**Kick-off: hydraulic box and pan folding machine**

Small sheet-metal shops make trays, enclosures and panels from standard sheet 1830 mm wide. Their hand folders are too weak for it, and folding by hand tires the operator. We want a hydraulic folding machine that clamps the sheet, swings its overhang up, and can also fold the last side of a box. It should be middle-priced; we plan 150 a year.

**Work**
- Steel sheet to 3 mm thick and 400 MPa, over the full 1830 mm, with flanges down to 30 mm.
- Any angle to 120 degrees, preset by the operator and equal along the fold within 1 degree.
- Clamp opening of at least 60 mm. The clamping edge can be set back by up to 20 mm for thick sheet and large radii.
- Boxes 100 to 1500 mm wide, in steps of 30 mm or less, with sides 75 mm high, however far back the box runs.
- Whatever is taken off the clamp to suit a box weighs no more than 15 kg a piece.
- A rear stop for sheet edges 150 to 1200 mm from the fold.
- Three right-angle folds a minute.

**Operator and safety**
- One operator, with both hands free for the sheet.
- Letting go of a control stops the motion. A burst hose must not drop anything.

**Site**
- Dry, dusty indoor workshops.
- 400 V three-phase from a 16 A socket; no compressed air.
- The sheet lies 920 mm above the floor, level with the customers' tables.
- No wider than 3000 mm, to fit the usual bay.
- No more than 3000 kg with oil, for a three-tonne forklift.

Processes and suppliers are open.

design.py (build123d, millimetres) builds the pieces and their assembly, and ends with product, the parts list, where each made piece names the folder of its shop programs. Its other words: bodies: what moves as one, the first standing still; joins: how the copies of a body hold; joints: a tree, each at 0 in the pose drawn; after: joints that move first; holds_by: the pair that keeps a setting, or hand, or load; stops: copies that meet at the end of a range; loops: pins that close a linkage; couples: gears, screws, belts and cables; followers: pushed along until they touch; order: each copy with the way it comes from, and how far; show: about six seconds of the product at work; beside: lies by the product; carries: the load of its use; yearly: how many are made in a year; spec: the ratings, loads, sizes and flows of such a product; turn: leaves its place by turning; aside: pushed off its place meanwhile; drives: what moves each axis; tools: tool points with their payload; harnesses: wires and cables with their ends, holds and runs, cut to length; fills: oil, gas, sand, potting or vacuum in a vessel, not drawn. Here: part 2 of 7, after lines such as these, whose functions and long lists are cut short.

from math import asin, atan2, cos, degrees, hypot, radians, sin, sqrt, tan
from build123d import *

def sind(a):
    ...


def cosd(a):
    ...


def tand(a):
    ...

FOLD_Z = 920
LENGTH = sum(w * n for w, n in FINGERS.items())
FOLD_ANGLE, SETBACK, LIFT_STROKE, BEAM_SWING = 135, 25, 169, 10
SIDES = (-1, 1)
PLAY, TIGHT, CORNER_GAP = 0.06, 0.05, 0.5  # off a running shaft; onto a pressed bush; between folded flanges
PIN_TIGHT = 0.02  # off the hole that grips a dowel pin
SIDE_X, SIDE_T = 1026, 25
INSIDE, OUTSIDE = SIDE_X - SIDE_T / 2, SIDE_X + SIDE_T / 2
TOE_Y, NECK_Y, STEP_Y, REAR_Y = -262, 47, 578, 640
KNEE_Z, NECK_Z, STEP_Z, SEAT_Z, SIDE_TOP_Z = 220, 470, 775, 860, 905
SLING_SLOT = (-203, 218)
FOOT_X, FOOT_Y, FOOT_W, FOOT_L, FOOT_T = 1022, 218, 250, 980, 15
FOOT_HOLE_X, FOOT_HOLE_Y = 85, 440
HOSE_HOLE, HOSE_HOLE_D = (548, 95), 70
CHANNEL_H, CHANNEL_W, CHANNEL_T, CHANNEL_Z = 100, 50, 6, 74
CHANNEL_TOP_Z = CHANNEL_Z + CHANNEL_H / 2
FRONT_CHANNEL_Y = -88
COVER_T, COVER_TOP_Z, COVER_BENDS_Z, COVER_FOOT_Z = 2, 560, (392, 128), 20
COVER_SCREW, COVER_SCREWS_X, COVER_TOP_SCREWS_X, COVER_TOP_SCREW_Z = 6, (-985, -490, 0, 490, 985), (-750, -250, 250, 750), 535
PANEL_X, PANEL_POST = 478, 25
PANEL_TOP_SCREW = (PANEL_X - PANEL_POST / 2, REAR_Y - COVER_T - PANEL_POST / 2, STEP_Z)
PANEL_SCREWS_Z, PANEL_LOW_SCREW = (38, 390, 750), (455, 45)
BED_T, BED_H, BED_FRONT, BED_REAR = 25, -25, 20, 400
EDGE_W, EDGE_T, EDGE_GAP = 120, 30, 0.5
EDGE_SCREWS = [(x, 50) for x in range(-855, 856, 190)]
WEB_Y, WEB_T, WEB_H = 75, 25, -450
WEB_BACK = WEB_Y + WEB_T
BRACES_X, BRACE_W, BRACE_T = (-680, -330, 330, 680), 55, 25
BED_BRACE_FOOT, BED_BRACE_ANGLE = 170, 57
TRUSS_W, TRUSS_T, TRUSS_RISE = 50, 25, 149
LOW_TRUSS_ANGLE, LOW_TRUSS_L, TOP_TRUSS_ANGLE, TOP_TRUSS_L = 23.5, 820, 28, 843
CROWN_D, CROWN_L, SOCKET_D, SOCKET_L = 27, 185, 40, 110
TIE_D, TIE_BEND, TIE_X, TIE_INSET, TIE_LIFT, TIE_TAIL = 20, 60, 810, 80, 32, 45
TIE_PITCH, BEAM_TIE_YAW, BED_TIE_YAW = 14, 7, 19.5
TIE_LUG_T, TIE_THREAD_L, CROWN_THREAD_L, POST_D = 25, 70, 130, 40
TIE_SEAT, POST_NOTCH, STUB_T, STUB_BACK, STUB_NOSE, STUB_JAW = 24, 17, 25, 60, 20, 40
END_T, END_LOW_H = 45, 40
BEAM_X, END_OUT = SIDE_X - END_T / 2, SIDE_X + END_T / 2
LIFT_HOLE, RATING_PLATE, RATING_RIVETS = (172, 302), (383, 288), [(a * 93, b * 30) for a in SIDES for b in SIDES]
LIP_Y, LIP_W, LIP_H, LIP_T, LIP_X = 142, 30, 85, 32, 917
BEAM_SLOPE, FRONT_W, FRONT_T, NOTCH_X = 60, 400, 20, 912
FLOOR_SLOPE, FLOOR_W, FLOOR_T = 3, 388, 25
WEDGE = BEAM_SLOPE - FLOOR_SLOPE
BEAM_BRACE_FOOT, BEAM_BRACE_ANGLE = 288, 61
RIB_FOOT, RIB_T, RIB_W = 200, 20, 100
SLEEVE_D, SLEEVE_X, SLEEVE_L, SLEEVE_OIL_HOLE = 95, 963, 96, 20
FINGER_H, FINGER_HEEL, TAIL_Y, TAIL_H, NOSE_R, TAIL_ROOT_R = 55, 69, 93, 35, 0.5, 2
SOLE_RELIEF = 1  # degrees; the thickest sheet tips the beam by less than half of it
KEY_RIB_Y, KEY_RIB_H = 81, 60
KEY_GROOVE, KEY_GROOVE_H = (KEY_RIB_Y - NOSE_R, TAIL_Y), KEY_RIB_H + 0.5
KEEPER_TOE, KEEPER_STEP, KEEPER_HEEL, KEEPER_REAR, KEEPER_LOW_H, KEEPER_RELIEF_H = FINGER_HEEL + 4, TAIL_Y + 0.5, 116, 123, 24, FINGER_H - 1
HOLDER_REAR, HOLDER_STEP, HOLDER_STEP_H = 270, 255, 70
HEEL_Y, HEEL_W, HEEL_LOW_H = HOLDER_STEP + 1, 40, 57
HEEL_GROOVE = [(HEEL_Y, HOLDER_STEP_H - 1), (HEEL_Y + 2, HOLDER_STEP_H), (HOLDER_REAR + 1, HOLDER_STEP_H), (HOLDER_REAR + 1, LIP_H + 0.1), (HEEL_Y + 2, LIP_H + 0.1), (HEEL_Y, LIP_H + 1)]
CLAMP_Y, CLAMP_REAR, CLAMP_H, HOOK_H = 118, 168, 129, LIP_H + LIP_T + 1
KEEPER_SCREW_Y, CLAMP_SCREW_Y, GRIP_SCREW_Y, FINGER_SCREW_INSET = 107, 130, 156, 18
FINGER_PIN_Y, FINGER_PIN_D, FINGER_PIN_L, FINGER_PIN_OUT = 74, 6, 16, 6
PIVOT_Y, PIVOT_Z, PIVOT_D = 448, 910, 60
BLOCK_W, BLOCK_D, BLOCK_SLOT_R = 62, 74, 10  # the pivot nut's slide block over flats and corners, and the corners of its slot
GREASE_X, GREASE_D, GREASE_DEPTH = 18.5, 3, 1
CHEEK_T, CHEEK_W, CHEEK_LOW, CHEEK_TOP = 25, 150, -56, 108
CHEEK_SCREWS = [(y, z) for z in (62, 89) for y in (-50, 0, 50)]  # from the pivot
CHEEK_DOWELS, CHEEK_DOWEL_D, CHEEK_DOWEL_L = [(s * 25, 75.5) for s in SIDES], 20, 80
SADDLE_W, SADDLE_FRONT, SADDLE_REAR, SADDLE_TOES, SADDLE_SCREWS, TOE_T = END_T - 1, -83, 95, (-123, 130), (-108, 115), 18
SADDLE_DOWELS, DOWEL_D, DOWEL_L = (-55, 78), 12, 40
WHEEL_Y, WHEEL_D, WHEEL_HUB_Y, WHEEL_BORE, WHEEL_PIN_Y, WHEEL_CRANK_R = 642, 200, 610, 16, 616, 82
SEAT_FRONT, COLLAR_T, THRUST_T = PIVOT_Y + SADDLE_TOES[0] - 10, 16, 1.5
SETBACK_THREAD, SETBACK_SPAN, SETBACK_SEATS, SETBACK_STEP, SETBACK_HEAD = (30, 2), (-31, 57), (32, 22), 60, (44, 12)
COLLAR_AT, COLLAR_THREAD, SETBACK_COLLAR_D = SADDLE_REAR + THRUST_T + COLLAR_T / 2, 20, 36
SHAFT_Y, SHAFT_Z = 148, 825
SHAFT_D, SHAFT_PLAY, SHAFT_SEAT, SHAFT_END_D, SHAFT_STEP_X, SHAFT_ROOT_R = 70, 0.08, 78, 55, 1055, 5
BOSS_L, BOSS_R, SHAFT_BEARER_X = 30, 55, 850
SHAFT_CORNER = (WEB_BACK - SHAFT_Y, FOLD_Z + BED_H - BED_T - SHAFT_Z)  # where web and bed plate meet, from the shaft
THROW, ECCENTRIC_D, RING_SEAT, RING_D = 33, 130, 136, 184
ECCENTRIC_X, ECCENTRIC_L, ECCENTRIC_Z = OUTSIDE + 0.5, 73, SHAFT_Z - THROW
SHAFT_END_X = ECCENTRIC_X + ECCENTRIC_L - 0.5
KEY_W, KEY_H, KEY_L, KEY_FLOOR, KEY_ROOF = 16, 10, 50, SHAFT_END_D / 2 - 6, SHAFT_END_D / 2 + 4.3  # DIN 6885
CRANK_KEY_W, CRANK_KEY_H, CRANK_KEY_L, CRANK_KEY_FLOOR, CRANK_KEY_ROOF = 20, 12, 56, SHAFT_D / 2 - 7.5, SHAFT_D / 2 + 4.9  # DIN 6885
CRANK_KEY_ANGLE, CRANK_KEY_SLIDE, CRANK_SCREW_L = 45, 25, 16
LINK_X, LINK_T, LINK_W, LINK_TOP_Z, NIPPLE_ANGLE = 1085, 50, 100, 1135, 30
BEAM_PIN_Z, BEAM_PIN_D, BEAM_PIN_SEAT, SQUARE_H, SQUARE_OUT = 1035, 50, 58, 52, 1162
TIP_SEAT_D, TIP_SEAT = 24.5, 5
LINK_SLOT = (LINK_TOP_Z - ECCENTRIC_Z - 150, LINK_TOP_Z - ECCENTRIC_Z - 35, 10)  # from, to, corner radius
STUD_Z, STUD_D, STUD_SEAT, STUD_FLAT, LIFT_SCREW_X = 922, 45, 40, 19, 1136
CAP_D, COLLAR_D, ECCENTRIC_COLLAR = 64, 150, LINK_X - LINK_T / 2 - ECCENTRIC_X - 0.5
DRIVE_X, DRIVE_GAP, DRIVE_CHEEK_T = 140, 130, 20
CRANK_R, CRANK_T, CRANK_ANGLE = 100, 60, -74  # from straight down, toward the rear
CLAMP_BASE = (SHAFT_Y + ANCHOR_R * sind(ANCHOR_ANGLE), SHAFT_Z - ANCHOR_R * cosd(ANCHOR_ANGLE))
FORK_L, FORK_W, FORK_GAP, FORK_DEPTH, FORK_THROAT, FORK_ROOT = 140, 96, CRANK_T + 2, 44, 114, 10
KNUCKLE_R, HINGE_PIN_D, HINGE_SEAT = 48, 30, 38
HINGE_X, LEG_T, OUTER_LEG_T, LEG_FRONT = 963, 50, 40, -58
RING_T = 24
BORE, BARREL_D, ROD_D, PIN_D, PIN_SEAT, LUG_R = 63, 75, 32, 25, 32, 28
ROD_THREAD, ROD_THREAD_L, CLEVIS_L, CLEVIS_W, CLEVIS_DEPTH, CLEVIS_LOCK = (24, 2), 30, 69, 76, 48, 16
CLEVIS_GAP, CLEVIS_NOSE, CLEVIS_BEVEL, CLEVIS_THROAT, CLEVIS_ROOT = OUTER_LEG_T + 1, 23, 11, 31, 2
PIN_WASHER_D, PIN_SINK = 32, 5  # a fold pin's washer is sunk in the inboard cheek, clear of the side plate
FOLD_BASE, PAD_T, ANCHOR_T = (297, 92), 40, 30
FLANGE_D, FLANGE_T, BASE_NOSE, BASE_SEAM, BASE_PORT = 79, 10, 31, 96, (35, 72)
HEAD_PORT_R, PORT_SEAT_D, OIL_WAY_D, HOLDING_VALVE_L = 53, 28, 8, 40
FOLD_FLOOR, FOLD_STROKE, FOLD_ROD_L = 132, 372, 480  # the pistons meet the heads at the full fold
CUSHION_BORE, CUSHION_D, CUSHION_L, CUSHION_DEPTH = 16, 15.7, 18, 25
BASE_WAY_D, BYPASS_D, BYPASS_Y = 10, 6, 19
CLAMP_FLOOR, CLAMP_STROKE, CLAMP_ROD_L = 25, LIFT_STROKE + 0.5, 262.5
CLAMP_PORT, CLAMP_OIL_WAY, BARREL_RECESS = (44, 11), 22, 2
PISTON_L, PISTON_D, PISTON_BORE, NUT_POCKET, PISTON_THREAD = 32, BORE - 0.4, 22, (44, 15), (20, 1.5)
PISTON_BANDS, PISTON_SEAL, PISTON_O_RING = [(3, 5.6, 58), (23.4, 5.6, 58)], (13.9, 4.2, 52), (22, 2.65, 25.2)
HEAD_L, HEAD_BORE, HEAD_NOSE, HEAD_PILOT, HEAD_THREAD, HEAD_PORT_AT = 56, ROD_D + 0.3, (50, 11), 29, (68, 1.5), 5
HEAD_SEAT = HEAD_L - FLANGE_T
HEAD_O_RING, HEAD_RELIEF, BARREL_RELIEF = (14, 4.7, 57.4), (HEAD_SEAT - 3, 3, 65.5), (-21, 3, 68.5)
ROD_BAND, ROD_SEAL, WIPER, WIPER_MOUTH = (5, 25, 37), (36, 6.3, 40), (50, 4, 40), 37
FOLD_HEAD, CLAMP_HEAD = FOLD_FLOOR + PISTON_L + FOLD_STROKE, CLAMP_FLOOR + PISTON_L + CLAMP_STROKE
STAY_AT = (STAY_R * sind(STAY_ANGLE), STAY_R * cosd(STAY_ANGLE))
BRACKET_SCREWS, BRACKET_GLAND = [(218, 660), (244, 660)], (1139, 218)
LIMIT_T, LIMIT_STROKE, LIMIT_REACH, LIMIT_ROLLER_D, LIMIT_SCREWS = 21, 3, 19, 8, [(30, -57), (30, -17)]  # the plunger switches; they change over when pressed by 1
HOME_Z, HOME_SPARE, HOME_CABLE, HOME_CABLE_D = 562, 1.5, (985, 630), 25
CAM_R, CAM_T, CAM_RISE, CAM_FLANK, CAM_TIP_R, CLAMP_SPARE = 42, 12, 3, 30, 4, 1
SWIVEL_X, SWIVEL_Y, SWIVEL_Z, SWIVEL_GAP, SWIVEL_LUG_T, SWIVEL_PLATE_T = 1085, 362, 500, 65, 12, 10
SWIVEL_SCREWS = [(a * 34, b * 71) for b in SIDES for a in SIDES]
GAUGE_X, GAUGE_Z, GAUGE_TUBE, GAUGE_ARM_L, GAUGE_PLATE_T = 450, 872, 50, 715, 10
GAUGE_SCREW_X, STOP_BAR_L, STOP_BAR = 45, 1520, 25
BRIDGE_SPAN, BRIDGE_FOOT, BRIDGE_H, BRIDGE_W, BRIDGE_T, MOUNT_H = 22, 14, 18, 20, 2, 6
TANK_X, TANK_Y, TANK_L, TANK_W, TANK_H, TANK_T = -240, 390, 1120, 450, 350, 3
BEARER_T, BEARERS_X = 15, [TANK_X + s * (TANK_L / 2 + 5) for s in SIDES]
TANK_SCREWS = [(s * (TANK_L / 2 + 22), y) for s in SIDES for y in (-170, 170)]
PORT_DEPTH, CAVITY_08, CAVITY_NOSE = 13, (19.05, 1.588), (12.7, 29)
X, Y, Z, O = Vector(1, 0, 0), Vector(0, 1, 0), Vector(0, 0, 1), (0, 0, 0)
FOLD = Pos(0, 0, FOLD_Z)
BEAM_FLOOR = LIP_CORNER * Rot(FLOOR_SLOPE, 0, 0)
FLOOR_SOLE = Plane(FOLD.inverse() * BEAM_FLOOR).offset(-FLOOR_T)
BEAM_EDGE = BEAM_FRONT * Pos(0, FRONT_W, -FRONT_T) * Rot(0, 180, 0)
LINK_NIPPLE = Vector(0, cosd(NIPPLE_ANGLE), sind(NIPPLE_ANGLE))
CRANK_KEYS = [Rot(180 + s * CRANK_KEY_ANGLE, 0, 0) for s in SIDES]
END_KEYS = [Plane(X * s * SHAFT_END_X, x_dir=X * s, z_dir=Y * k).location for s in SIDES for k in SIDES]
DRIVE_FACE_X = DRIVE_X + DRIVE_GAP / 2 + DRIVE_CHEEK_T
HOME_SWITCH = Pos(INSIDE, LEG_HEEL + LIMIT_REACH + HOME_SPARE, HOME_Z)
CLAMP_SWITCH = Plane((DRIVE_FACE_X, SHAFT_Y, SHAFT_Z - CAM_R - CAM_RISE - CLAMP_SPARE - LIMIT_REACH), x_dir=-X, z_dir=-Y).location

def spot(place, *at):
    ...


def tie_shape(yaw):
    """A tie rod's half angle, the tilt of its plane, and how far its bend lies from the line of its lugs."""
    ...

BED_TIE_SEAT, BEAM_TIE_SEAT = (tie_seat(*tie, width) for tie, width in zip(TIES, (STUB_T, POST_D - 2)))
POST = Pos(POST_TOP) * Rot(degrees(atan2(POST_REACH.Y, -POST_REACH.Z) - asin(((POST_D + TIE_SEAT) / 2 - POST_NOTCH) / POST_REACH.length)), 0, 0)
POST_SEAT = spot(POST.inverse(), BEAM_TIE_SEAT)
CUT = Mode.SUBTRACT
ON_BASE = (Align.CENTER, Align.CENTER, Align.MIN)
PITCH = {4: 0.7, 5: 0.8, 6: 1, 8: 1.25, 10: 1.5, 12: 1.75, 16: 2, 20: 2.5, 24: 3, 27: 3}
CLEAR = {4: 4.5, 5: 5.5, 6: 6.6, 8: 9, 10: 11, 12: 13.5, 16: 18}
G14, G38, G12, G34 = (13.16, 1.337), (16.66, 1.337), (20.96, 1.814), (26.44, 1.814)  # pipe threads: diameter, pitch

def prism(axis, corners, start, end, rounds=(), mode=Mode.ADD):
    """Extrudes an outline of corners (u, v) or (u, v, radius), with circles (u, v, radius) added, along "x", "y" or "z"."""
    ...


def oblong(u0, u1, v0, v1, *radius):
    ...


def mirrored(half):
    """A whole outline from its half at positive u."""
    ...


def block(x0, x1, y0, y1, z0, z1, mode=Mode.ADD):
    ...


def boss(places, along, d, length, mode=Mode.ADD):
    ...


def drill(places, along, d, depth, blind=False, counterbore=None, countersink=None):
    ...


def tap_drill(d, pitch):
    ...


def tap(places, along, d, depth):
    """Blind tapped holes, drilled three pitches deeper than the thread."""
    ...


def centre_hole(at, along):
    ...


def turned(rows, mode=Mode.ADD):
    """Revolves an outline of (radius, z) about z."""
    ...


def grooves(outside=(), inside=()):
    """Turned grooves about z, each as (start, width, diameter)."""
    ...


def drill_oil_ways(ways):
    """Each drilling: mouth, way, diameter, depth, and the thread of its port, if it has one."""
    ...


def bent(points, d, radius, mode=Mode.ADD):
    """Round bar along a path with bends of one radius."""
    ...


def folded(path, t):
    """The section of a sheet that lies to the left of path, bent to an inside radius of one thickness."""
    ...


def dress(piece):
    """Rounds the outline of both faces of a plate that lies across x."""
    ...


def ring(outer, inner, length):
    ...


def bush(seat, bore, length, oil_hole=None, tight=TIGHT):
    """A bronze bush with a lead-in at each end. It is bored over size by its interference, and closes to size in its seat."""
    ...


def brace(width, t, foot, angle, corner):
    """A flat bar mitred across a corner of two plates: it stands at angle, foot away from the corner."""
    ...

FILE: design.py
# ---------------------------------------------------------------- frame and covers
def side_plate(side):
    face = (SIDE_T / 2,)
    with BuildPart() as piece:
        prism("x", [(TOE_Y, FOOT_T), (REAR_Y, FOOT_T), (REAR_Y, STEP_Z, 5), (STEP_Y, STEP_Z, 10), (STEP_Y, SEAT_Z), (SEAT_FRONT, SEAT_Z), (SEAT_FRONT, SIDE_TOP_Z),
                    (130, SIDE_TOP_Z), (0, FOLD_Z + 8), (0, FOLD_Z - 46), (NECK_Y, FOLD_Z - 80), (NECK_Y, NECK_Z), (TOE_Y, KNEE_Z)],
              -SIDE_T / 2, SIDE_T / 2, rounds=[(0, FOLD_Z, KNUCKLE_R)])
        with Locations(Pos(0, *SLING_SLOT) * Rot(42, 0, 0)):
            Box(SIDE_T, 68, 31, mode=CUT)
        drill([(*face, 0, FOLD_Z)], -X, HINGE_SEAT, SIDE_T)
        drill([(*face, SHAFT_Y, SHAFT_Z)], -X, SHAFT_SEAT, SIDE_T)
        drill([face + HOSE_HOLE, face + FOLD_BASE], -X, HOSE_HOLE_D, SIDE_T)
        tap([(0, PIVOT_Y + y, SEAT_Z) for y in SADDLE_SCREWS], -Z, 12, 26)
        drill([(0, PIVOT_Y + y, SEAT_Z) for y in SADDLE_DOWELS], -Z, DOWEL_D + PIN_TIGHT, DOWEL_L / 2 + 2)
        if side < 0:
            tap([(0, REAR_Y, z) for z in PANEL_SCREWS_Z], -Y, COVER_SCREW, 12)
        else:
            drill([(*face, SWIVEL_Y + y, SWIVEL_Z + z) for y, z in SWIVEL_SCREWS], -X, 10, SIDE_T)
            drill([(*face, SWIVEL_Y, SWIVEL_Z)], -X, HOSE_HOLE_D, SIDE_T)
            drill([face + p for p in BRACKET_SCREWS], -X, 8, SIDE_T)
            tap([spot(FOLD, *face, *STAY_AT)], -X, 8, 15)
            tap([spot(HOME_SWITCH, -SIDE_X, *p) for p in LIMIT_SCREWS], X, 4, 12)
    return piece.part


def make_left_side_plate():
    return side_plate(-1)


def make_right_side_plate():
    return side_plate(1)


def make_foot():
    with BuildPart() as piece:
        Box(FOOT_W, FOOT_L, FOOT_T, align=ON_BASE)
        drill([(FOOT_HOLE_X, s * FOOT_HOLE_Y, 0) for s in SIDES], Z, 12, FOOT_T)  # jacking holes, plugged by short screws
        drill([(-FOOT_HOLE_X, s * FOOT_HOLE_Y, 0) for s in SIDES], Z, CLEAR[16], FOOT_T)  # anchors
    return piece.part


def make_hinge_ring():
    with BuildPart() as piece:
        boss([(-RING_T / 2, 0, 0)], X, 2 * KNUCKLE_R, RING_T)
        drill([(-RING_T / 2, 0, 0)], X, HINGE_SEAT, RING_T)
        drill([(0, 0, KNUCKLE_R)], -Z, 4, KNUCKLE_R, counterbore=(8, 6))  # oil hole
    return piece.part


def make_hinge_bush():
    return bush(HINGE_SEAT, HINGE_PIN_D, SIDE_T + RING_T, (SIDE_T + RING_T / 2, Y))


def shaft_block(t):
    """It is welded into the corner of web and bed plate, clear of their seam."""
    web, top = SHAFT_CORNER
    with BuildPart() as piece:
        prism("x", [(web, top - 10), (web, -BOSS_R), (BOSS_R, -BOSS_R, 40), (BOSS_R, top), (web + 10, top)], -t / 2, t / 2)
        drill([(-t / 2, 0, 0)], X, SHAFT_SEAT, t)
        drill([O], Y, 6, BOSS_R)
    return piece.part


def make_shaft_boss():
    return shaft_block(BOSS_L)


def make_shaft_bearer():
    """It takes the moment of the overhung link, and keeps the shaft square in the side plate's bush"""
    return shaft_block(DRIVE_CHEEK_T)


def make_shaft_bush():
    return bush(SHAFT_SEAT, SHAFT_D, BOSS_L + SIDE_T, (SIDE_T + BOSS_L / 2, Y))


def channel(screws):
    h, t = CHANNEL_H / 2, CHANNEL_T
    with BuildPart() as piece:
        prism("x", [(0, -h), (CHANNEL_W, -h), (CHANNEL_W, t - h), (t, t - h), (t, h - t), (CHANNEL_W, h - t), (CHANNEL_W, h), (0, h)], -INSIDE, INSIDE)
        drill([(x, 0, z) for x, z in screws], Y, COVER_SCREW, t)
    return piece.part


def make_front_channel():
    return channel([(x, 0) for x in COVER_SCREWS_X])


def make_rear_channel():
    return channel([(-PANEL_LOW_SCREW[0], PANEL_LOW_SCREW[1] - CHANNEL_Z)])


def make_tank_bearer():
    """A flat bar between the channels"""
    with BuildPart() as piece:
        length = REAR_Y - FRONT_CHANNEL_Y - 2 * CHANNEL_W
        block(-40, 40, 0, length, -BEARER_T, 0)
        drill([(x + TANK_X - BEARERS_X[x > 0], TANK_Y + y - FRONT_CHANNEL_Y - CHANNEL_W, 0) for x, y in TANK_SCREWS], -Z, 10, BEARER_T)
    return piece.part


def make_tie_bridge():
    """A strip, welded on by its feet; hoses and cables lie along it and are tied to it"""
    y, z = BRIDGE_SPAN / 2, BRIDGE_H - BRIDGE_T
    with BuildPart() as piece:
        prism("x", folded(mirrored([(y + BRIDGE_FOOT, 0), (y, 0), (y, z)])[::-1], BRIDGE_T), -BRIDGE_W / 2, BRIDGE_W / 2)
    return piece.part


def make_front_cover():
    top, low = WEB_Y - COVER_T, FRONT_CHANNEL_Y - COVER_T
    with BuildPart() as piece:
        prism("x", folded([(top, COVER_TOP_Z), (top, COVER_BENDS_Z[0]), (low, COVER_BENDS_Z[1]), (low, COVER_FOOT_Z)], COVER_T), 2 - INSIDE, INSIDE - 2)
        drill([(x, low, CHANNEL_Z) for x in COVER_SCREWS_X] + [(x, top, COVER_TOP_SCREW_Z) for x in COVER_TOP_SCREWS_X], Y, COVER_SCREW + 1, COVER_T)
    return piece.part


def make_rear_panel():
    with BuildPart() as piece:
        prism("x", folded([(COVER_T, FOOT_T + 2), (COVER_T, STEP_Z), (-PANEL_POST, STEP_Z)], COVER_T), -OUTSIDE, PANEL_X)
        block(-OUTSIDE, 3 - INSIDE, -PANEL_POST, COVER_T, STEP_Z - 3 * COVER_T, STEP_Z, CUT)
        drill([(-SIDE_X, 0, z) for z in PANEL_SCREWS_Z] + [(PANEL_LOW_SCREW[0], 0, PANEL_LOW_SCREW[1])], Y, COVER_SCREW + 1, COVER_T)
        drill([Vector(PANEL_TOP_SCREW) - Y * REAR_Y], -Z, COVER_SCREW + 1, COVER_T)
    return piece.part


def make_panel_post():
    """It stands on the rear channel and holds the panel's free corner"""
    with BuildPart() as piece:
        Box(PANEL_POST, PANEL_POST, STEP_Z - COVER_T - CHANNEL_TOP_Z, align=(Align.CENTER, Align.CENTER, Align.MAX))
        tap([O], -Z, COVER_SCREW, 12)
    return piece.part


# ---------------------------------------------------------------- bed, trusses, tie rods
def make_bed_plate():
    hinge_x, cheek_x = HINGE_X - 8, BEAM_X - 2 * CHEEK_T - 3.5
    with BuildPart() as piece:
        prism("z", mirrored([(hinge_x, BED_FRONT), (hinge_x, 66), (INSIDE, 66), (INSIDE, SEAT_FRONT), (cheek_x, SEAT_FRONT), (cheek_x, BED_REAR)]), BED_H - BED_T, BED_H)
        block(-INSIDE, INSIDE, 0, EDGE_W, -EDGE_T, 0, CUT)  # the edge bar's seat; its shoulder takes the folding thrust
        drill([(x, y, BED_H - BED_T) for x, y in EDGE_SCREWS], Z, CLEAR[12], BED_T)
        tap([(a * GAUGE_X + b * GAUGE_SCREW_X, BED_REAR, BED_H - BED_T / 2) for a in SIDES for b in SIDES], -Y, 10, 22)
    return piece.part


def make_bed_web():
    with BuildPart() as piece:
        block(-INSIDE, INSIDE, WEB_Y, WEB_BACK, WEB_H, BED_H - BED_T)
        prism("y", oblong(DRIVE_X - DRIVE_GAP / 2, DRIVE_X + DRIVE_GAP / 2, -220, 0, 10), WEB_Y, WEB_BACK, mode=CUT)  # the crank swings through
        drill([(HOME_CABLE[0], WEB_Y, HOME_CABLE[1] - FOLD_Z)], Y, HOME_CABLE_D, WEB_T)
        tap([(x, WEB_Y, COVER_TOP_SCREW_Z - FOLD_Z) for x in COVER_TOP_SCREWS_X], Y, COVER_SCREW, 12)
    return piece.part


def make_bed_edge_bar():
    with BuildPart() as piece:
        prism("x", [(EDGE_GAP, 0), (3, -EDGE_T), (EDGE_W, -EDGE_T), (EDGE_W, 0)], -LENGTH / 2, LENGTH / 2)
        tap([(x, y, -EDGE_T) for x, y in EDGE_SCREWS], Z, 12, 18)
    return piece.part


def make_bed_brace():
    return brace(BRACE_W, BRACE_T, BED_BRACE_FOOT, BED_BRACE_ANGLE, 90)


def tie_notch(y, z):
    """A seat for a tie rod's bend, open to the rear."""
    r = TIE_SEAT / 2
    prism("x", oblong(y, y + POST_D, z - r, z + r), -POST_D, POST_D, rounds=[(y, z, r)], mode=CUT)


def make_bed_stub():
    """A hook: the bed's tie rod pulls itself forward and down into its notch"""
    top = FOLD_Z + BED_H - BED_T - BED_TIE_SEAT.Z
    with BuildPart() as piece:
        prism("x", [(-STUB_BACK, top), (-STUB_BACK, -STUB_JAW, 30), (STUB_NOSE, -STUB_JAW, 15), (STUB_NOSE, top)], -STUB_T / 2, STUB_T / 2)
        tie_notch(0, 0)
    return piece.part


def truss_bar(length, angle, end):
    with BuildPart() as piece:
        prism("z", [(0, 0), (length, 0), (length - TRUSS_W * tand(end), -TRUSS_W), (TRUSS_W * tand(angle), -TRUSS_W)], -TRUSS_T / 2, TRUSS_T / 2)
    return piece.part


def make_lower_truss_bar():
    return truss_bar(LOW_TRUSS_L, LOW_TRUSS_ANGLE, 0)


def make_upper_truss_bar():
    return truss_bar(TOP_TRUSS_L, TOP_TRUSS_ANGLE, 60)


def make_crown_screw():
    """Its point is welded into the truss's crotch; the other end is threaded M27."""
    r = CROWN_D / 2
    with BuildPart() as piece:
        turned([(0, 0), (r, r * tand(TOP_TRUSS_ANGLE)), (r, CROWN_L - 2), (r - 2, CROWN_L), (0, CROWN_L)])
    return piece.part


def make_crown_socket():
    return ring(SOCKET_D, CROWN_D + 1, SOCKET_L)


def tie_rod(yaw):
    angle = tie_shape(yaw)[0]
    x, y = TIE_X + TIE_TAIL * cosd(angle), TIE_TAIL * sind(angle)
    with BuildPart() as piece:
        bent([(-x, y, 0), (0, -TIE_X * tand(angle), 0), (x, y, 0)], TIE_D, TIE_BEND)
    return piece.part


def make_bed_tie_rod():
    return tie_rod(BED_TIE_YAW)


def make_beam_tie_rod():
    return tie_rod(BEAM_TIE_YAW)


def make_tie_lug():
    t, toe = TIE_LUG_T / 2, -55
    sole = [x * tand(TIE_PITCH) - TIE_LIFT / cosd(TIE_PITCH) for x in (toe, t)]
    with BuildPart() as piece:
        prism("y", [(toe, sole[0]), (t, sole[1]), (t, 26), (-t, 26), (-t, -20, 6), (toe, -30)], -25, 25)
        drill([(-t, 0, 0)], X, TIE_D + 1, TIE_LUG_T)
    return piece.part


# ---------------------------------------------------------------- clamping beam and fingers
def make_beam_end_plate():
    with BuildPart() as piece:
        prism("x", [(66, END_LOW_H, 78), (567, END_LOW_H, 5), (496, 488, 15), (357, 483, 8), (256, 346, 15), (66, 338, 30)], -END_T / 2, END_T / 2)
        dress(piece)
        drill([(-END_T / 2, SHAFT_Y, BEAM_PIN_Z - FOLD_Z)], X, SLEEVE_D + 0.2, END_T)
        drill([(-END_T / 2, *LIFT_HOLE)], X, 44, END_T)
        drill([Vector(END_T / 2, *RATING_PLATE) + (0, *p) for p in RATING_RIVETS], -X, 3, 8, blind=True)
        drill([(-END_T / 2, PIVOT_Y + y, PIVOT_Z - FOLD_Z + z) for y, z in CHEEK_SCREWS], X, 10, END_T)
        drill([(-END_T / 2, PIVOT_Y + y, PIVOT_Z - FOLD_Z + z) for y, z in CHEEK_DOWELS], X, CHEEK_DOWEL_D - PIN_TIGHT, END_T)
    return piece.part


def make_beam_sleeve():
    with BuildPart() as piece:
        Cylinder(SLEEVE_D / 2, SLEEVE_L, align=ON_BASE)
        chamfer(piece.edges().filter_by(GeomType.CIRCLE), 2)
        Hole(BEAM_PIN_SEAT / 2)
        drill([(0, 0, SLEEVE_OIL_HOLE)], Y, 6, SLEEVE_D)
    return piece.part


def make_beam_pin_bush():
    return bush(BEAM_PIN_SEAT, BEAM_PIN_D, SLEEVE_L, (SLEEVE_OIL_HOLE, Y))


def make_beam_front_plate():
    with BuildPart() as piece:
        prism("x", [(0, 0), (FRONT_W, 0), (FRONT_W, -FRONT_T), (FRONT_T / tand(WEDGE), -FRONT_T)], -BEAM_X, BEAM_X)
        for s in SIDES:
            block(s * NOTCH_X, s * BEAM_X, 0, 87, -FRONT_T, 0, CUT)
    return piece.part


def make_beam_floor_plate():
    with BuildPart() as piece:
        prism("z", mirrored([(LIP_X, 0), (LIP_X, 47), (BEAM_X, 47), (BEAM_X, FLOOR_W)]), -FLOOR_T, 0)
    return piece.part


def make_beam_lip():
    with BuildPart() as piece:
        block(-LIP_X, LIP_X, -LIP_W, 0, -LIP_T, 0)
    return piece.part


def make_beam_heel():
    """The holders' tongues lie in its groove, which holds their tails up while the noses press on the sheet."""
    with BuildPart() as piece:
        block(-LIP_X, LIP_X, HEEL_Y, HEEL_Y + HEEL_W, HEEL_LOW_H, LIP_H + LIP_T)
        split(bisect_by=FLOOR_SOLE, keep=Keep.BOTTOM)
        prism("x", HEEL_GROOVE, -LIP_X, LIP_X, mode=CUT)
    return piece.part


def make_beam_rib():
    with BuildPart() as piece:
        block(-LENGTH / 2, LENGTH / 2, -RIB_T, 0, 0, RIB_W)
    return piece.part


def make_beam_brace():
    return brace(BRACE_W, BRACE_T, BEAM_BRACE_FOOT, BEAM_BRACE_ANGLE, WEDGE)


def make_beam_post():
    """It stands on the floor plate, backs the crown socket and holds the tie rod's bend in a notch."""
    with BuildPart() as piece:
        boss([(0, 0, 50)], -Z, POST_D, 400)
        split(bisect_by=Plane(POST.inverse() * BEAM_FLOOR))
        split(bisect_by=Plane(POST.inverse() * BEAM_EDGE).offset(SOCKET_D))
        tie_notch(POST_SEAT.Y, POST_SEAT.Z)
    return piece.part


def make_rating_plate():
    with BuildPart() as piece:
        prism("x", oblong(-99, 99, -36, 36, 3), 0, 1)
        drill([(0, *p) for p in RATING_RIVETS], X, 3.2, 1)
    return piece.part


def finger_screws(width, y, z):
    return [(s * (width / 2 - FINGER_SCREW_INSET), y, z) for s in SIDES]


def make_finger(width):
    """Its sole rises toward the heel, so that the nose grips. The rib on its tail stands in the holder's groove and takes the folding thrust."""
    with BuildPart() as piece:
        prism("x", [(0, 0, NOSE_R), (FINGER_HEEL, FINGER_HEEL * tand(SOLE_RELIEF)), (FINGER_HEEL, TAIL_H, TAIL_ROOT_R), (TAIL_Y, TAIL_H), (TAIL_Y, KEY_RIB_H), (KEY_RIB_Y, KEY_RIB_H),
                    (KEY_RIB_Y, FINGER_H, NOSE_R), (FINGER_H, FINGER_H)], 0.15 - width / 2, width / 2 - 0.15)
        drill([(0, FINGER_PIN_Y, FINGER_H)], -Z, FINGER_PIN_D + 0.2, FINGER_PIN_OUT + 1, blind=True)  # the holder's pin centres it
    return piece.part


def make_finger_holder(width):
    with BuildPart() as piece:
        prism("x", [(FINGER_H + 2, FINGER_H), (HOLDER_REAR, FINGER_H), (HOLDER_REAR, LIP_H), (LIP_H, LIP_H), (FINGER_H + 2, FINGER_H + 2)], 1 - width / 2, width / 2 - 1)
        block(-width / 2, width / 2, *KEY_GROOVE, FINGER_H, KEY_GROOVE_H, CUT)
        block(-width / 2, width / 2, HOLDER_STEP, HOLDER_REAR, FINGER_H, HOLDER_STEP_H, CUT)  # leaves the tongue
        drill(finger_screws(width, KEEPER_SCREW_Y, LIP_H), -Z, CLEAR[10], LIP_H - FINGER_H, counterbore=(18, 11))
        drill(finger_screws(width, CLAMP_SCREW_Y, LIP_H), -Z, 10, LIP_H - FINGER_H)
        drill([(0, FINGER_PIN_Y, FINGER_H)], Z, FINGER_PIN_D - PIN_TIGHT, FINGER_PIN_L - FINGER_PIN_OUT + 1, blind=True)
    return piece.part


def make_finger_keeper(width):
    """It rocks on its heel, and its toe draws the finger's tail up against the holder."""
    with BuildPart() as piece:
        prism("x", [(KEEPER_TOE, KEEPER_LOW_H), (KEEPER_REAR, KEEPER_LOW_H), (KEEPER_REAR, FINGER_H), (KEEPER_HEEL, FINGER_H), (KEEPER_HEEL, KEEPER_RELIEF_H), (KEEPER_STEP, KEEPER_RELIEF_H),
                    (KEEPER_STEP, TAIL_H), (KEEPER_TOE, TAIL_H)], 1 - width / 2, width / 2 - 1)
        drill(finger_screws(width, KEEPER_SCREW_Y, FINGER_H), -Z, 10, FINGER_H)
    return piece.part


def make_finger_clamp(width):
    """It hooks over the beam's lip; the grip screw draws the holder up under the lip."""
    with BuildPart() as piece:
        prism("x", [(CLAMP_Y, LIP_H), (LIP_Y, LIP_H), (LIP_Y, HOOK_H), (CLAMP_REAR, HOOK_H), (CLAMP_REAR, CLAMP_H), (CLAMP_Y, CLAMP_H)], 1 - width / 2, width / 2 - 1)
        drill(finger_screws(width, CLAMP_SCREW_Y, CLAMP_H), -Z, CLEAR[10], CLAMP_H - LIP_H)
        drill([(0, GRIP_SCREW_Y, CLAMP_H)], -Z, 10, CLAMP_H - HOOK_H)
    return piece.part


# ---------------------------------------------------------------- rear pivots and setback
def make_pivot_cheek():
    with BuildPart() as piece:
        block(0, CHEEK_T, -CHEEK_W / 2, CHEEK_W / 2, CHEEK_LOW, CHEEK_TOP)
        drill([O], X, PIVOT_D, CHEEK_T)
        drill([(CHEEK_T, y, z) for y, z in CHEEK_SCREWS], -X, CLEAR[10], CHEEK_T, counterbore=(18, 11))
        drill([(0, *p) for p in CHEEK_DOWELS], X, CHEEK_DOWEL_D + PIN_TIGHT, (CHEEK_DOWEL_L - END_T) / 2 + 1.5)  # the dowels take the folding thrust
    return piece.part


def make_saddle():
    w, low = SADDLE_W / 2, SEAT_Z - PIVOT_Z
    toe = low + TOE_T
    with BuildPart() as piece:
        prism("x", [(SADDLE_TOES[0], low), (SADDLE_TOES[1], low), (SADDLE_TOES[1], toe), (SADDLE_REAR, toe, 10), (SADDLE_REAR, 22), (38, 43), (SADDLE_FRONT, 43), (SADDLE_FRONT, toe, 10), (SADDLE_TOES[0], toe)], -w, w)
        prism("x", oblong(-BLOCK_W / 2, BLOCK_W / 2 + SETBACK, -BLOCK_W / 2, BLOCK_W / 2, BLOCK_SLOT_R), -w, w, mode=CUT)
        drill([(0, SADDLE_FRONT, 0)], Y, SETBACK_SEATS[0], SETBACK_STEP - SADDLE_FRONT)
        drill([(0, SADDLE_REAR, 0)], -Y, SETBACK_SEATS[1], SADDLE_REAR - SETBACK_STEP)
        drill([(0, y, toe) for y in SADDLE_SCREWS], -Z, CLEAR[12], TOE_T)
        drill([(0, y, low) for y in SADDLE_DOWELS], Z, DOWEL_D - PIN_TIGHT, DOWEL_L / 2 + 2, blind=True)  # the dowels take the folding thrust
    return piece.part


def make_pivot_nut():
    """The beam rocks on its ends; its middle is a block that slides in the saddle on a flat, greased sole."""
    half, flat = END_T / 2 + CHEEK_T, (BLOCK_W - PLAY) / 2
    with BuildPart() as piece:
        boss([(-half, 0, 0)], X, PIVOT_D - PLAY, 2 * half)
        chamfer(piece.edges().filter_by(GeomType.CIRCLE), 1.5)
        boss([(-SADDLE_W / 2, 0, 0)], X, BLOCK_D, SADDLE_W)
        block(-half, half, -flat, flat, -flat, flat, Mode.INTERSECT)
        drill([(0, -flat, 0)], Y, SETBACK_THREAD[0], BLOCK_W)
        with BuildSketch(Plane.XY.offset(-flat)):
            SlotCenterToCenter(2 * GREASE_X, GREASE_D + 1)
        extrude(amount=GREASE_DEPTH, mode=CUT)
        drill([(s * GREASE_X, 0, -flat) for s in SIDES], Z, GREASE_D, flat)
        for s in SIDES:
            drill([(s * half, 0, 0)], X * -s, 5, half, counterbore=(6, 8))
            drill([(s * (half - CHEEK_T / 2), 0, -PIVOT_D / 2)], Z, 4, PIVOT_D / 2)  # grease to the journal
    return piece.part


def make_setback_screw():
    """Along z, from the pivot toward the handwheel. Its solid head, in front of the saddle, takes the folding thrust."""
    neck, journal = ((d - PLAY) / 2 for d in SETBACK_SEATS)
    head, thread, tail, seat = SETBACK_HEAD[0] / 2, SETBACK_THREAD[0] / 2, COLLAR_THREAD / 2, WHEEL_BORE / 2 - 0.01
    shoulder, hub, (first, last) = SADDLE_FRONT - THRUST_T - 0.1, WHEEL_HUB_Y - PIVOT_Y, SETBACK_SPAN
    tip, collar, end = shoulder - SETBACK_HEAD[1], COLLAR_AT + COLLAR_T / 2 + 2, hub + 34
    with BuildPart() as piece:
        turned([(0, tip), (head - 1, tip), (head, tip + 1), (head, shoulder), (neck, shoulder), (neck, first - 4), (thread, first - 2), (thread, last - 1.5), (thread - 1.5, last), (journal, last),
                (journal, SADDLE_REAR - 5), (tail, SADDLE_REAR - 4), (tail, collar), (seat, collar + 2), (seat, end - 1), (seat - 1, end), (0, end)])
        drill([(-tail, 0, z) for z in (COLLAR_AT, WHEEL_PIN_Y - PIVOT_Y)], X, 5 - PIN_TIGHT, 2 * tail)
        centre_hole((0, 0, end), -Z)
    return piece.part


def make_setback_collar():
    """A round nut behind the saddle, loaded only as the beam is wound back; it is run up until the screw has no end play, then pinned."""
    with BuildPart() as piece:
        Cylinder(SETBACK_COLLAR_D / 2, COLLAR_T)
        Hole(COLLAR_THREAD / 2)
        drill([(-SETBACK_COLLAR_D / 2, 0, 0)], X, 5, SETBACK_COLLAR_D)
    return piece.part


def make_handwheel():
    rim, dish = WHEEL_D / 2 - 9, WHEEL_Y - WHEEL_HUB_Y
    with BuildPart() as piece:
        turned([(0, 0), (20, 0), (20, 33), (17, 36), (0, 36)])
        with BuildSketch(Plane.XZ) as section:
            with Locations((rim, dish)):
                SlotOverall(20, 18, rotation=90)
        revolve(section.sketch, Axis.Z)
        for a in (60, 180, 300):
            out, ends = Vector(cosd(a), sind(a)), []
            for r, z, width, depth in ((12, 21, 26, 15), (rim, dish, 21, 10)):
                with BuildSketch(Plane(out * r + Z * z, x_dir=Z.cross(out), z_dir=out)) as spoke:
                    SlotOverall(width, depth)
                ends.append(spoke.sketch)
            loft(ends, ruled=True)
        crank_boss = (WHEEL_CRANK_R * cosd(60), WHEEL_CRANK_R * sind(60), dish + 8)
        boss([crank_boss], -Z, 26, 16)
        drill([crank_boss], -Z, 8, 16)
        Hole(WHEEL_BORE / 2)
        drill([(-20, 0, WHEEL_PIN_Y - WHEEL_HUB_Y)], X, 5, 40)
    return piece.part


# ---------------------------------------------------------------- clamp drive
def make_cross_shaft():
    """It steps down inside the eccentrics, close under the links; the end keyways lie on the neutral axis of their pull."""
    r, seat = (SHAFT_D - SHAFT_PLAY) / 2, SHAFT_END_D / 2 - 0.01
    with BuildPart() as piece:
        boss([(-SHAFT_STEP_X, 0, 0)], X, 2 * r, 2 * SHAFT_STEP_X)
        chamfer(piece.edges().filter_by(GeomType.CIRCLE), 0.5)
        boss([(-SHAFT_END_X, 0, 0)], X, 2 * seat, 2 * SHAFT_END_X)
        fillet(piece.edges().filter_by(GeomType.CIRCLE).group_by(SortBy.RADIUS)[0].sort_by(Axis.X)[1:3], SHAFT_ROOT_R)
        for s in SIDES:
            tap([(s * SHAFT_END_X, 0, 0)], X * -s, 12, 26)
        with BuildSketch(*[Plane(key).offset(KEY_FLOOR) for key in END_KEYS]):  # keyed shaft 55
            SlotOverall(2 * KEY_L, KEY_W)
        extrude(amount=KEY_H, mode=CUT)
        with BuildSketch(*[Plane(Rot(CRANK_ANGLE, 0, 0) * key).offset(CRANK_KEY_FLOOR) for key in CRANK_KEYS]):  # long, so that the keys go in beside the crank
            with Locations((DRIVE_X + CRANK_KEY_SLIDE / 2, 0)):
                SlotCenterToCenter(CRANK_KEY_L + CRANK_KEY_SLIDE, CRANK_KEY_W)
        extrude(amount=CRANK_KEY_H, mode=CUT)
    return piece.part


def make_shaft_key():
    """Its square end lies under the shaft's cap."""
    with BuildPart() as piece:
        prism("z", oblong(KEY_W / 2 - KEY_L, 0, -KEY_W / 2, KEY_W / 2), KEY_FLOOR, KEY_FLOOR + KEY_H, rounds=[(KEY_W / 2 - KEY_L, 0, KEY_W / 2)])
    return piece.part


def make_crank_key():
    with BuildPart() as piece:
        Box(CRANK_KEY_L, CRANK_KEY_W, CRANK_KEY_H, align=ON_BASE)
    return piece.part


def make_eccentric():
    with BuildPart() as piece:
        boss([(0, 0, -THROW)], X, ECCENTRIC_D - 0.1, ECCENTRIC_L)
        chamfer(piece.edges().sort_by(Axis.X)[-1], 1)
        boss([(0, 0, -THROW)], X, COLLAR_D, ECCENTRIC_COLLAR)
        drill([O], X, SHAFT_D + 0.5, SHAFT_STEP_X - ECCENTRIC_X)
        drill([X * (SHAFT_STEP_X - ECCENTRIC_X)], X, SHAFT_END_D, ECCENTRIC_L, countersink=SHAFT_END_D + 2 * SHAFT_ROOT_R)
        block(0, ECCENTRIC_L, -KEY_ROOF, KEY_ROOF, -KEY_W / 2, KEY_W / 2, CUT)  # keyed hub 55
    return piece.part


def make_shaft_cap():
    with BuildPart() as piece:
        turned([(CLEAR[12] / 2, 0), (CAP_D / 2, 0), (CAP_D / 2, 11), (CAP_D / 2 - 1, 12), (CLEAR[12] / 2, 12)])
    return piece.part


def make_clamp_link():
    """A strap round the eccentric, slotted for the beam pin's square."""
    t, top = LINK_T / 2, LINK_TOP_Z - ECCENTRIC_Z
    with BuildPart() as piece:
        prism("x", oblong(-LINK_W / 2, LINK_W / 2, 0, top, 6), -t, t, rounds=[(0, 0, RING_D / 2)])
        fillet(piece.edges().filter_by(Axis.X).filter_by_position(Axis.Z, 60, 90), 30)
        dress(piece)
        prism("x", oblong(-BEAM_PIN_D / 2, BEAM_PIN_D / 2, *LINK_SLOT), -t, t, mode=CUT)
        drill([(-t, 0, 0)], X, RING_SEAT, LINK_T)
        drill([(-t, 0, STUD_Z - ECCENTRIC_Z)], X, STUD_SEAT, LINK_T)
        drill([(0, 0, top)], -Z, 24, 40)
        drill([LINK_NIPPLE * (RING_D / 2)], -LINK_NIPPLE, 5, 30, counterbore=(6, 8))
    return piece.part


def make_link_bush():
    return bush(RING_SEAT, ECCENTRIC_D, LINK_T, (LINK_T / 2, Y), tight=2 * TIGHT)


def make_link_stud():
    """It carries the screw that lifts the beam pin."""
    with BuildPart() as piece:
        boss([(LINK_T / 2, 0, 0)], X, STUD_D, SQUARE_OUT - LINK_X - LINK_T / 2)
        boss([(1 - LINK_T / 2, 0, 0)], X, STUD_SEAT + TIGHT, LINK_T)
        chamfer([piece.edges().sort_by(Axis.X)[k] for k in (0, -1)], 1.5)
        block(LINK_T / 2 + 3, SQUARE_OUT, -STUD_D, STUD_D, STUD_FLAT, STUD_D, CUT)
        drill([(LIFT_SCREW_X - LINK_X, 0, STUD_D / 2)], -Z, 24, STUD_D)
    return piece.part


def make_beam_pin():
    with BuildPart() as piece:
        boss([(-0.2, 0, 0)], X, BEAM_PIN_D - 0.1, SLEEVE_L + 1)
        chamfer(piece.edges().sort_by(Axis.X)[0], 1)
        block(SLEEVE_L + 0.2, SQUARE_OUT - SLEEVE_X, PLAY / 2 - BEAM_PIN_D / 2, BEAM_PIN_D / 2 - PLAY / 2, -SQUARE_H / 2, SQUARE_H / 2)
        tap([(-0.2, 0, 0)], X, 12, 26)
        drill([(LINK_X - SLEEVE_X, 0, SQUARE_H / 2)], -Z, TIP_SEAT_D, TIP_SEAT)  # the pressure screw's tip stands in it and keeps the link on
        drill([(SQUARE_OUT - SLEEVE_X, 0, 0)], -X, 5, 5, blind=True)  # centre hole
    return piece.part


def make_beam_pin_cap():
    """Its screw takes a short-arm key."""
    with BuildPart() as piece:
        turned([(0, 0), (CAP_D / 2, 0), (CAP_D / 2, 9), (CAP_D / 2 - 1, 10), (0, 10)])
        drill([(0, 0, 10)], -Z, CLEAR[12], 10, countersink=26.9)
    return piece.part

def make_drive_cheek():
    """Two of them carry the shaft beside the crank and the clamp cylinder's pin"""
    y, z, t = CLAMP_BASE[0] - SHAFT_Y, CLAMP_BASE[1] - SHAFT_Z, DRIVE_CHEEK_T / 2
    web, top = SHAFT_CORNER
    with BuildPart() as piece:
        prism("x", [(web, top), (web, -225), (y - 4, z - 33), (y + 14, z + 30), (BOSS_R, -50, 30), (BOSS_R, top)], -t, t, rounds=[(y, z, 34)])
        drill([(-t, 0, 0)], X, SHAFT_SEAT, DRIVE_CHEEK_T)
        drill([(-t, y, z)], X, PIN_D, DRIVE_CHEEK_T)
        drill([O], Y, 6, BOSS_R)
        drill([spot(CLAMP_SWITCH, 0, *p) - (DRIVE_FACE_X - t, SHAFT_Y, SHAFT_Z) for p in LIMIT_SCREWS], -X, tap_drill(4, PITCH[4]), DRIVE_CHEEK_T, counterbore=(4, 12))
    return piece.part


def make_cheek_bush():
    return bush(SHAFT_SEAT, SHAFT_D, DRIVE_CHEEK_T, (DRIVE_CHEEK_T / 2, Y))


def make_shaft_cam():
    """Its short lobe makes the clamp switch only within 5 degrees of dead centre, where the eccentrics lock themselves"""
    apex, half = CAM_R + CAM_RISE + CAM_TIP_R * (1 / cosd(CAM_FLANK) - 1), CAM_R / 2
    with BuildPart() as piece:
        prism("x", [(0, -apex, CAM_TIP_R), *mirrored([(half, half * tand(CAM_FLANK) - apex)])], -CAM_T / 2, CAM_T / 2, rounds=[(0, 0, CAM_R)])
        drill([(-CAM_T / 2, 0, 0)], X, SHAFT_D + 0.2, CAM_T)
        drill([(0, CAM_R, 0)], -Y, 6, CAM_R)
    return piece.part


def make_crank():
    """Two keys drive the shaft, each under a set screw, where the hub is thick"""
    t = CRANK_T / 2
    with BuildPart() as piece:
        with BuildSketch(Plane.YZ):
            for z, r in ((0, 44), (-18, 48), (-CRANK_R, 26)):
                with Locations((0, z)):
                    Circle(r)
            Polygon(*mirrored([(25, -CRANK_R - 7), (46, -31)]), align=None)
        extrude(amount=t, both=True)
        drill([(-t, 0, 0)], X, SHAFT_D - SHAFT_PLAY + 0.02, CRANK_T)
        drill([(-t, 0, -CRANK_R)], X, PIN_SEAT, CRANK_T)
        with Locations(*CRANK_KEYS):
            Box(CRANK_T, CRANK_KEY_W, CRANK_KEY_ROOF, align=ON_BASE, mode=CUT)
            Cylinder(4, SHAFT_D, align=ON_BASE, mode=CUT)
    return piece.part


# ---------------------------------------------------------------- cylinders, clevises, pins
def make_lug_bush():
    return bush(PIN_SEAT, PIN_D, OUTER_LEG_T)


def clevis(length, width, opening, depth, throat, root, sink=0):
    """The pin lies along x at the origin; the rod screws in from below, and a set screw locks it."""
    w, gap = width / 2, opening / 2
    with BuildPart() as piece:
        prism("x", mirrored([(depth / 2, -length), (depth / 2, CLEVIS_NOSE - CLEVIS_BEVEL), (depth / 2 - CLEVIS_BEVEL, CLEVIS_NOSE)]), -w, w)
        prism("y", mirrored([(gap, -throat, root), (gap, CLEVIS_NOSE)]), -depth, depth, mode=CUT)
        drill([(-w, 0, 0)], X, PIN_D, width, counterbore=(PIN_WASHER_D + 1, sink) if sink else None)
        drill([(0, 0, -length)], Z, ROD_THREAD[0], length - CLEVIS_NOSE)
        drill([(0, 0, CLEVIS_LOCK - length)], Y, 8, depth)
    return piece.part


def make_fold_clevis():
    return clevis(CLEVIS_L, CLEVIS_W, CLEVIS_GAP, CLEVIS_DEPTH, CLEVIS_THROAT, CLEVIS_ROOT, PIN_SINK)


def make_clamp_fork():
    return clevis(FORK_L, FORK_W, FORK_GAP, FORK_DEPTH, FORK_THROAT, FORK_ROOT)


def headed_pin(grip):
    r = (PIN_D - PLAY) / 2
    with BuildPart() as piece:
        turned([(0, -grip), (r - 1, -grip), (r, 1 - grip), (r, 0), (17.5, 0), (17.5, 4), (16.5, 5), (0, 5)])
        tap([(0, 0, -grip)], Z, 8, 18)
    return piece.part


def make_cylinder_pin():
    return headed_pin(CLEVIS_W - PIN_SINK + 0.3)


def make_crank_pin():
    return headed_pin(FORK_W + 0.3)


def make_anchor_pin():
    return headed_pin(DRIVE_GAP + 2 * DRIVE_CHEEK_T + 0.3)


def make_pin_washer():
    with BuildPart() as piece:
        Cylinder(PIN_WASHER_D / 2, 6, align=ON_BASE)
        drill([(0, 0, 6)], -Z, CLEAR[8], 6, countersink=17.95)
    return piece.part


def make_anchor_pad():
    with BuildPart() as piece:
        Box(60, 80, PAD_T, align=ON_BASE)
    return piece.part


def make_cylinder_anchor():
    low = FOOT_T + PAD_T - FOLD_BASE[1]
    with BuildPart() as piece:
        prism("x", oblong(-LUG_R, LUG_R, low, 0), -ANCHOR_T / 2, ANCHOR_T / 2, rounds=[(0, 0, LUG_R)])
        drill([(-ANCHOR_T / 2, 0, 0)], X, PIN_SEAT, ANCHOR_T)
    return piece.part


def make_anchor_bush():
    return bush(PIN_SEAT, PIN_D, ANCHOR_T)


def fold_base_ways():
    """From the port to the cushion bore, and round that bore through the cushion valve."""
    r, z = BASE_PORT
    return [((r, 0, z), -X, OIL_WAY_D, r, G38), ((0, 0, FOLD_FLOOR), -Z, BASE_WAY_D, FOLD_FLOOR - z + 5, None), ((0, 0, FOLD_FLOOR), -Z, CUSHION_BORE, CUSHION_DEPTH, None),
            ((0, r, z), -Y, *CAVITY_NOSE, CAVITY_08), ((0, BYPASS_Y, FOLD_FLOOR), -Z, BYPASS_D, FOLD_FLOOR - z - 5, None)]


def make_fold_cylinder_base():
    """A fork over the anchor; the barrel sits on its spigot and is welded to its collar."""
    r, collar, spigot, gap = CLEVIS_W / 2, FLANGE_D / 2, BORE / 2 - 0.05, ANCHOR_T / 2 + 0.5
    with BuildPart() as piece:
        turned([(0, -BASE_NOSE), (r, -BASE_NOSE), (r, BASE_SEAM - 6), (collar, BASE_SEAM - 4), (collar, BASE_SEAM), (spigot, BASE_SEAM), (spigot, FOLD_FLOOR - 2), (spigot - 2, FOLD_FLOOR), (0, FOLD_FLOOR)])
        prism("x", mirrored([(collar + 1, -BASE_NOSE, BASE_NOSE), (collar + 1, FOLD_FLOOR)]), -FLANGE_D, FLANGE_D, mode=Mode.INTERSECT)
        prism("y", mirrored([(gap, -BASE_NOSE), (gap, BASE_NOSE, CLEVIS_ROOT)]), -r, r, mode=CUT)
        drill([(-r, 0, 0)], X, PIN_D, CLEVIS_W, counterbore=(PIN_WASHER_D + 1, PIN_SINK))
        for out in (X, Y):
            drill([out * r + Z * BASE_PORT[1]], -out, PORT_SEAT_D, r - BASE_PORT[0])
        drill_oil_ways(fold_base_ways())  # G3/8 port, cavity 08
    return piece.part


def clamp_base_ways():
    r, z = CLAMP_PORT
    return [((0, r, z), -Y, OIL_WAY_D, r - CLAMP_OIL_WAY, G38), ((0, CLAMP_OIL_WAY, CLAMP_FLOOR), -Z, OIL_WAY_D, CLAMP_FLOOR - z + 2, None)]


def make_clamp_cylinder_base():
    """A block that rocks between the drive cheeks; the barrel is welded into its recess"""
    w, r, top = DRIVE_GAP / 2 - 0.5, CLAMP_PORT[0], CLAMP_FLOOR + BARREL_RECESS
    with BuildPart() as piece:
        prism("x", mirrored([(r - CLEVIS_BEVEL, -CLAMP_FLOOR), (r, CLEVIS_BEVEL - CLAMP_FLOOR), (r, top)]), -w, w)
        drill([(-w, 0, 0)], X, PIN_D + 1, 2 * w)
        for s in SIDES:
            drill([(s * w, 0, 0)], X * -s, PIN_SEAT, ANCHOR_T + 1)
        drill([Z * top], -Z, BARREL_D + 0.4, BARREL_RECESS)
        drill_oil_ways(clamp_base_ways())  # G3/8 port
    return piece.part


def barrel(start, head):
    """Honed tube; behind the head's thread a cone leads the seals into the bore."""
    end, r = head + HEAD_SEAT, BORE / 2
    relief = end + BARREL_RELIEF[0]
    with BuildPart() as piece:
        turned([(r, start), (BARREL_D / 2, start), (BARREL_D / 2, end), (HEAD_THREAD[0] / 2, end), (HEAD_THREAD[0] / 2, relief), (r + 1.5, relief), (r, relief - 4)])
        grooves(inside=[(relief, *BARREL_RELIEF[1:])])
        drill([Z * (head + HEAD_PORT_AT)], Y, OIL_WAY_D, BARREL_D)
    return piece.part


def make_fold_barrel():
    return barrel(BASE_SEAM, FOLD_HEAD)


def make_clamp_barrel():
    return barrel(CLAMP_FLOOR, CLAMP_HEAD)


def make_weld_port():
    with BuildPart() as piece:
        boss([O], -Z, PORT_SEAT_D, 20)
        drill([(0, -PORT_SEAT_D, -HEAD_PORT_R)], Y, BARREL_D, 2 * PORT_SEAT_D)
        Hole(G38[0] / 2)
    return piece.part


def make_cylinder_head():
    """It screws into the barrel and guides and seals the rod; the oil passes round its nose."""
    bore, nose, pilot, thread, flange = HEAD_BORE / 2, HEAD_NOSE[0] / 2, BORE / 2 - 0.04, HEAD_THREAD[0] / 2, FLANGE_D / 2
    with BuildPart() as piece:
        turned([(bore, 0), (nose - 1, 0), (nose, 1), (nose, HEAD_NOSE[1]), (pilot - 0.5, HEAD_NOSE[1]), (pilot, HEAD_NOSE[1] + 1), (pilot, HEAD_PILOT), (thread - 1.2, HEAD_PILOT), (thread, HEAD_PILOT + 1.2),
                (thread, HEAD_SEAT), (flange, HEAD_SEAT), (flange, HEAD_L - 1.5), (flange - 1.5, HEAD_L), (bore, HEAD_L)])
        grooves([HEAD_O_RING, HEAD_RELIEF], [ROD_BAND, ROD_SEAL, WIPER, (WIPER[0], HEAD_L, WIPER_MOUTH)])
        drill([(s * 31, 0, HEAD_L) for s in SIDES], -Z, 6, 6, blind=True)  # for a pin spanner
    return piece.part


def make_piston():
    r, bore, pocket = PISTON_D / 2, PISTON_BORE / 2, NUT_POCKET[0] / 2
    with BuildPart() as piece:
        turned([(pocket + 1, 0), (r - 0.5, 0), (r, 1), (r, PISTON_L - 1), (r - 0.5, PISTON_L), (bore, PISTON_L), (bore, NUT_POCKET[1]), (pocket, NUT_POCKET[1]), (pocket, 1)])
        grooves([*PISTON_BANDS, PISTON_SEAL], [PISTON_O_RING])
    return piece.part


def rod_reliefs(length):
    return [(NUT_POCKET[1] - 2 - length, 3, 17.7), (0, 4, 21)]
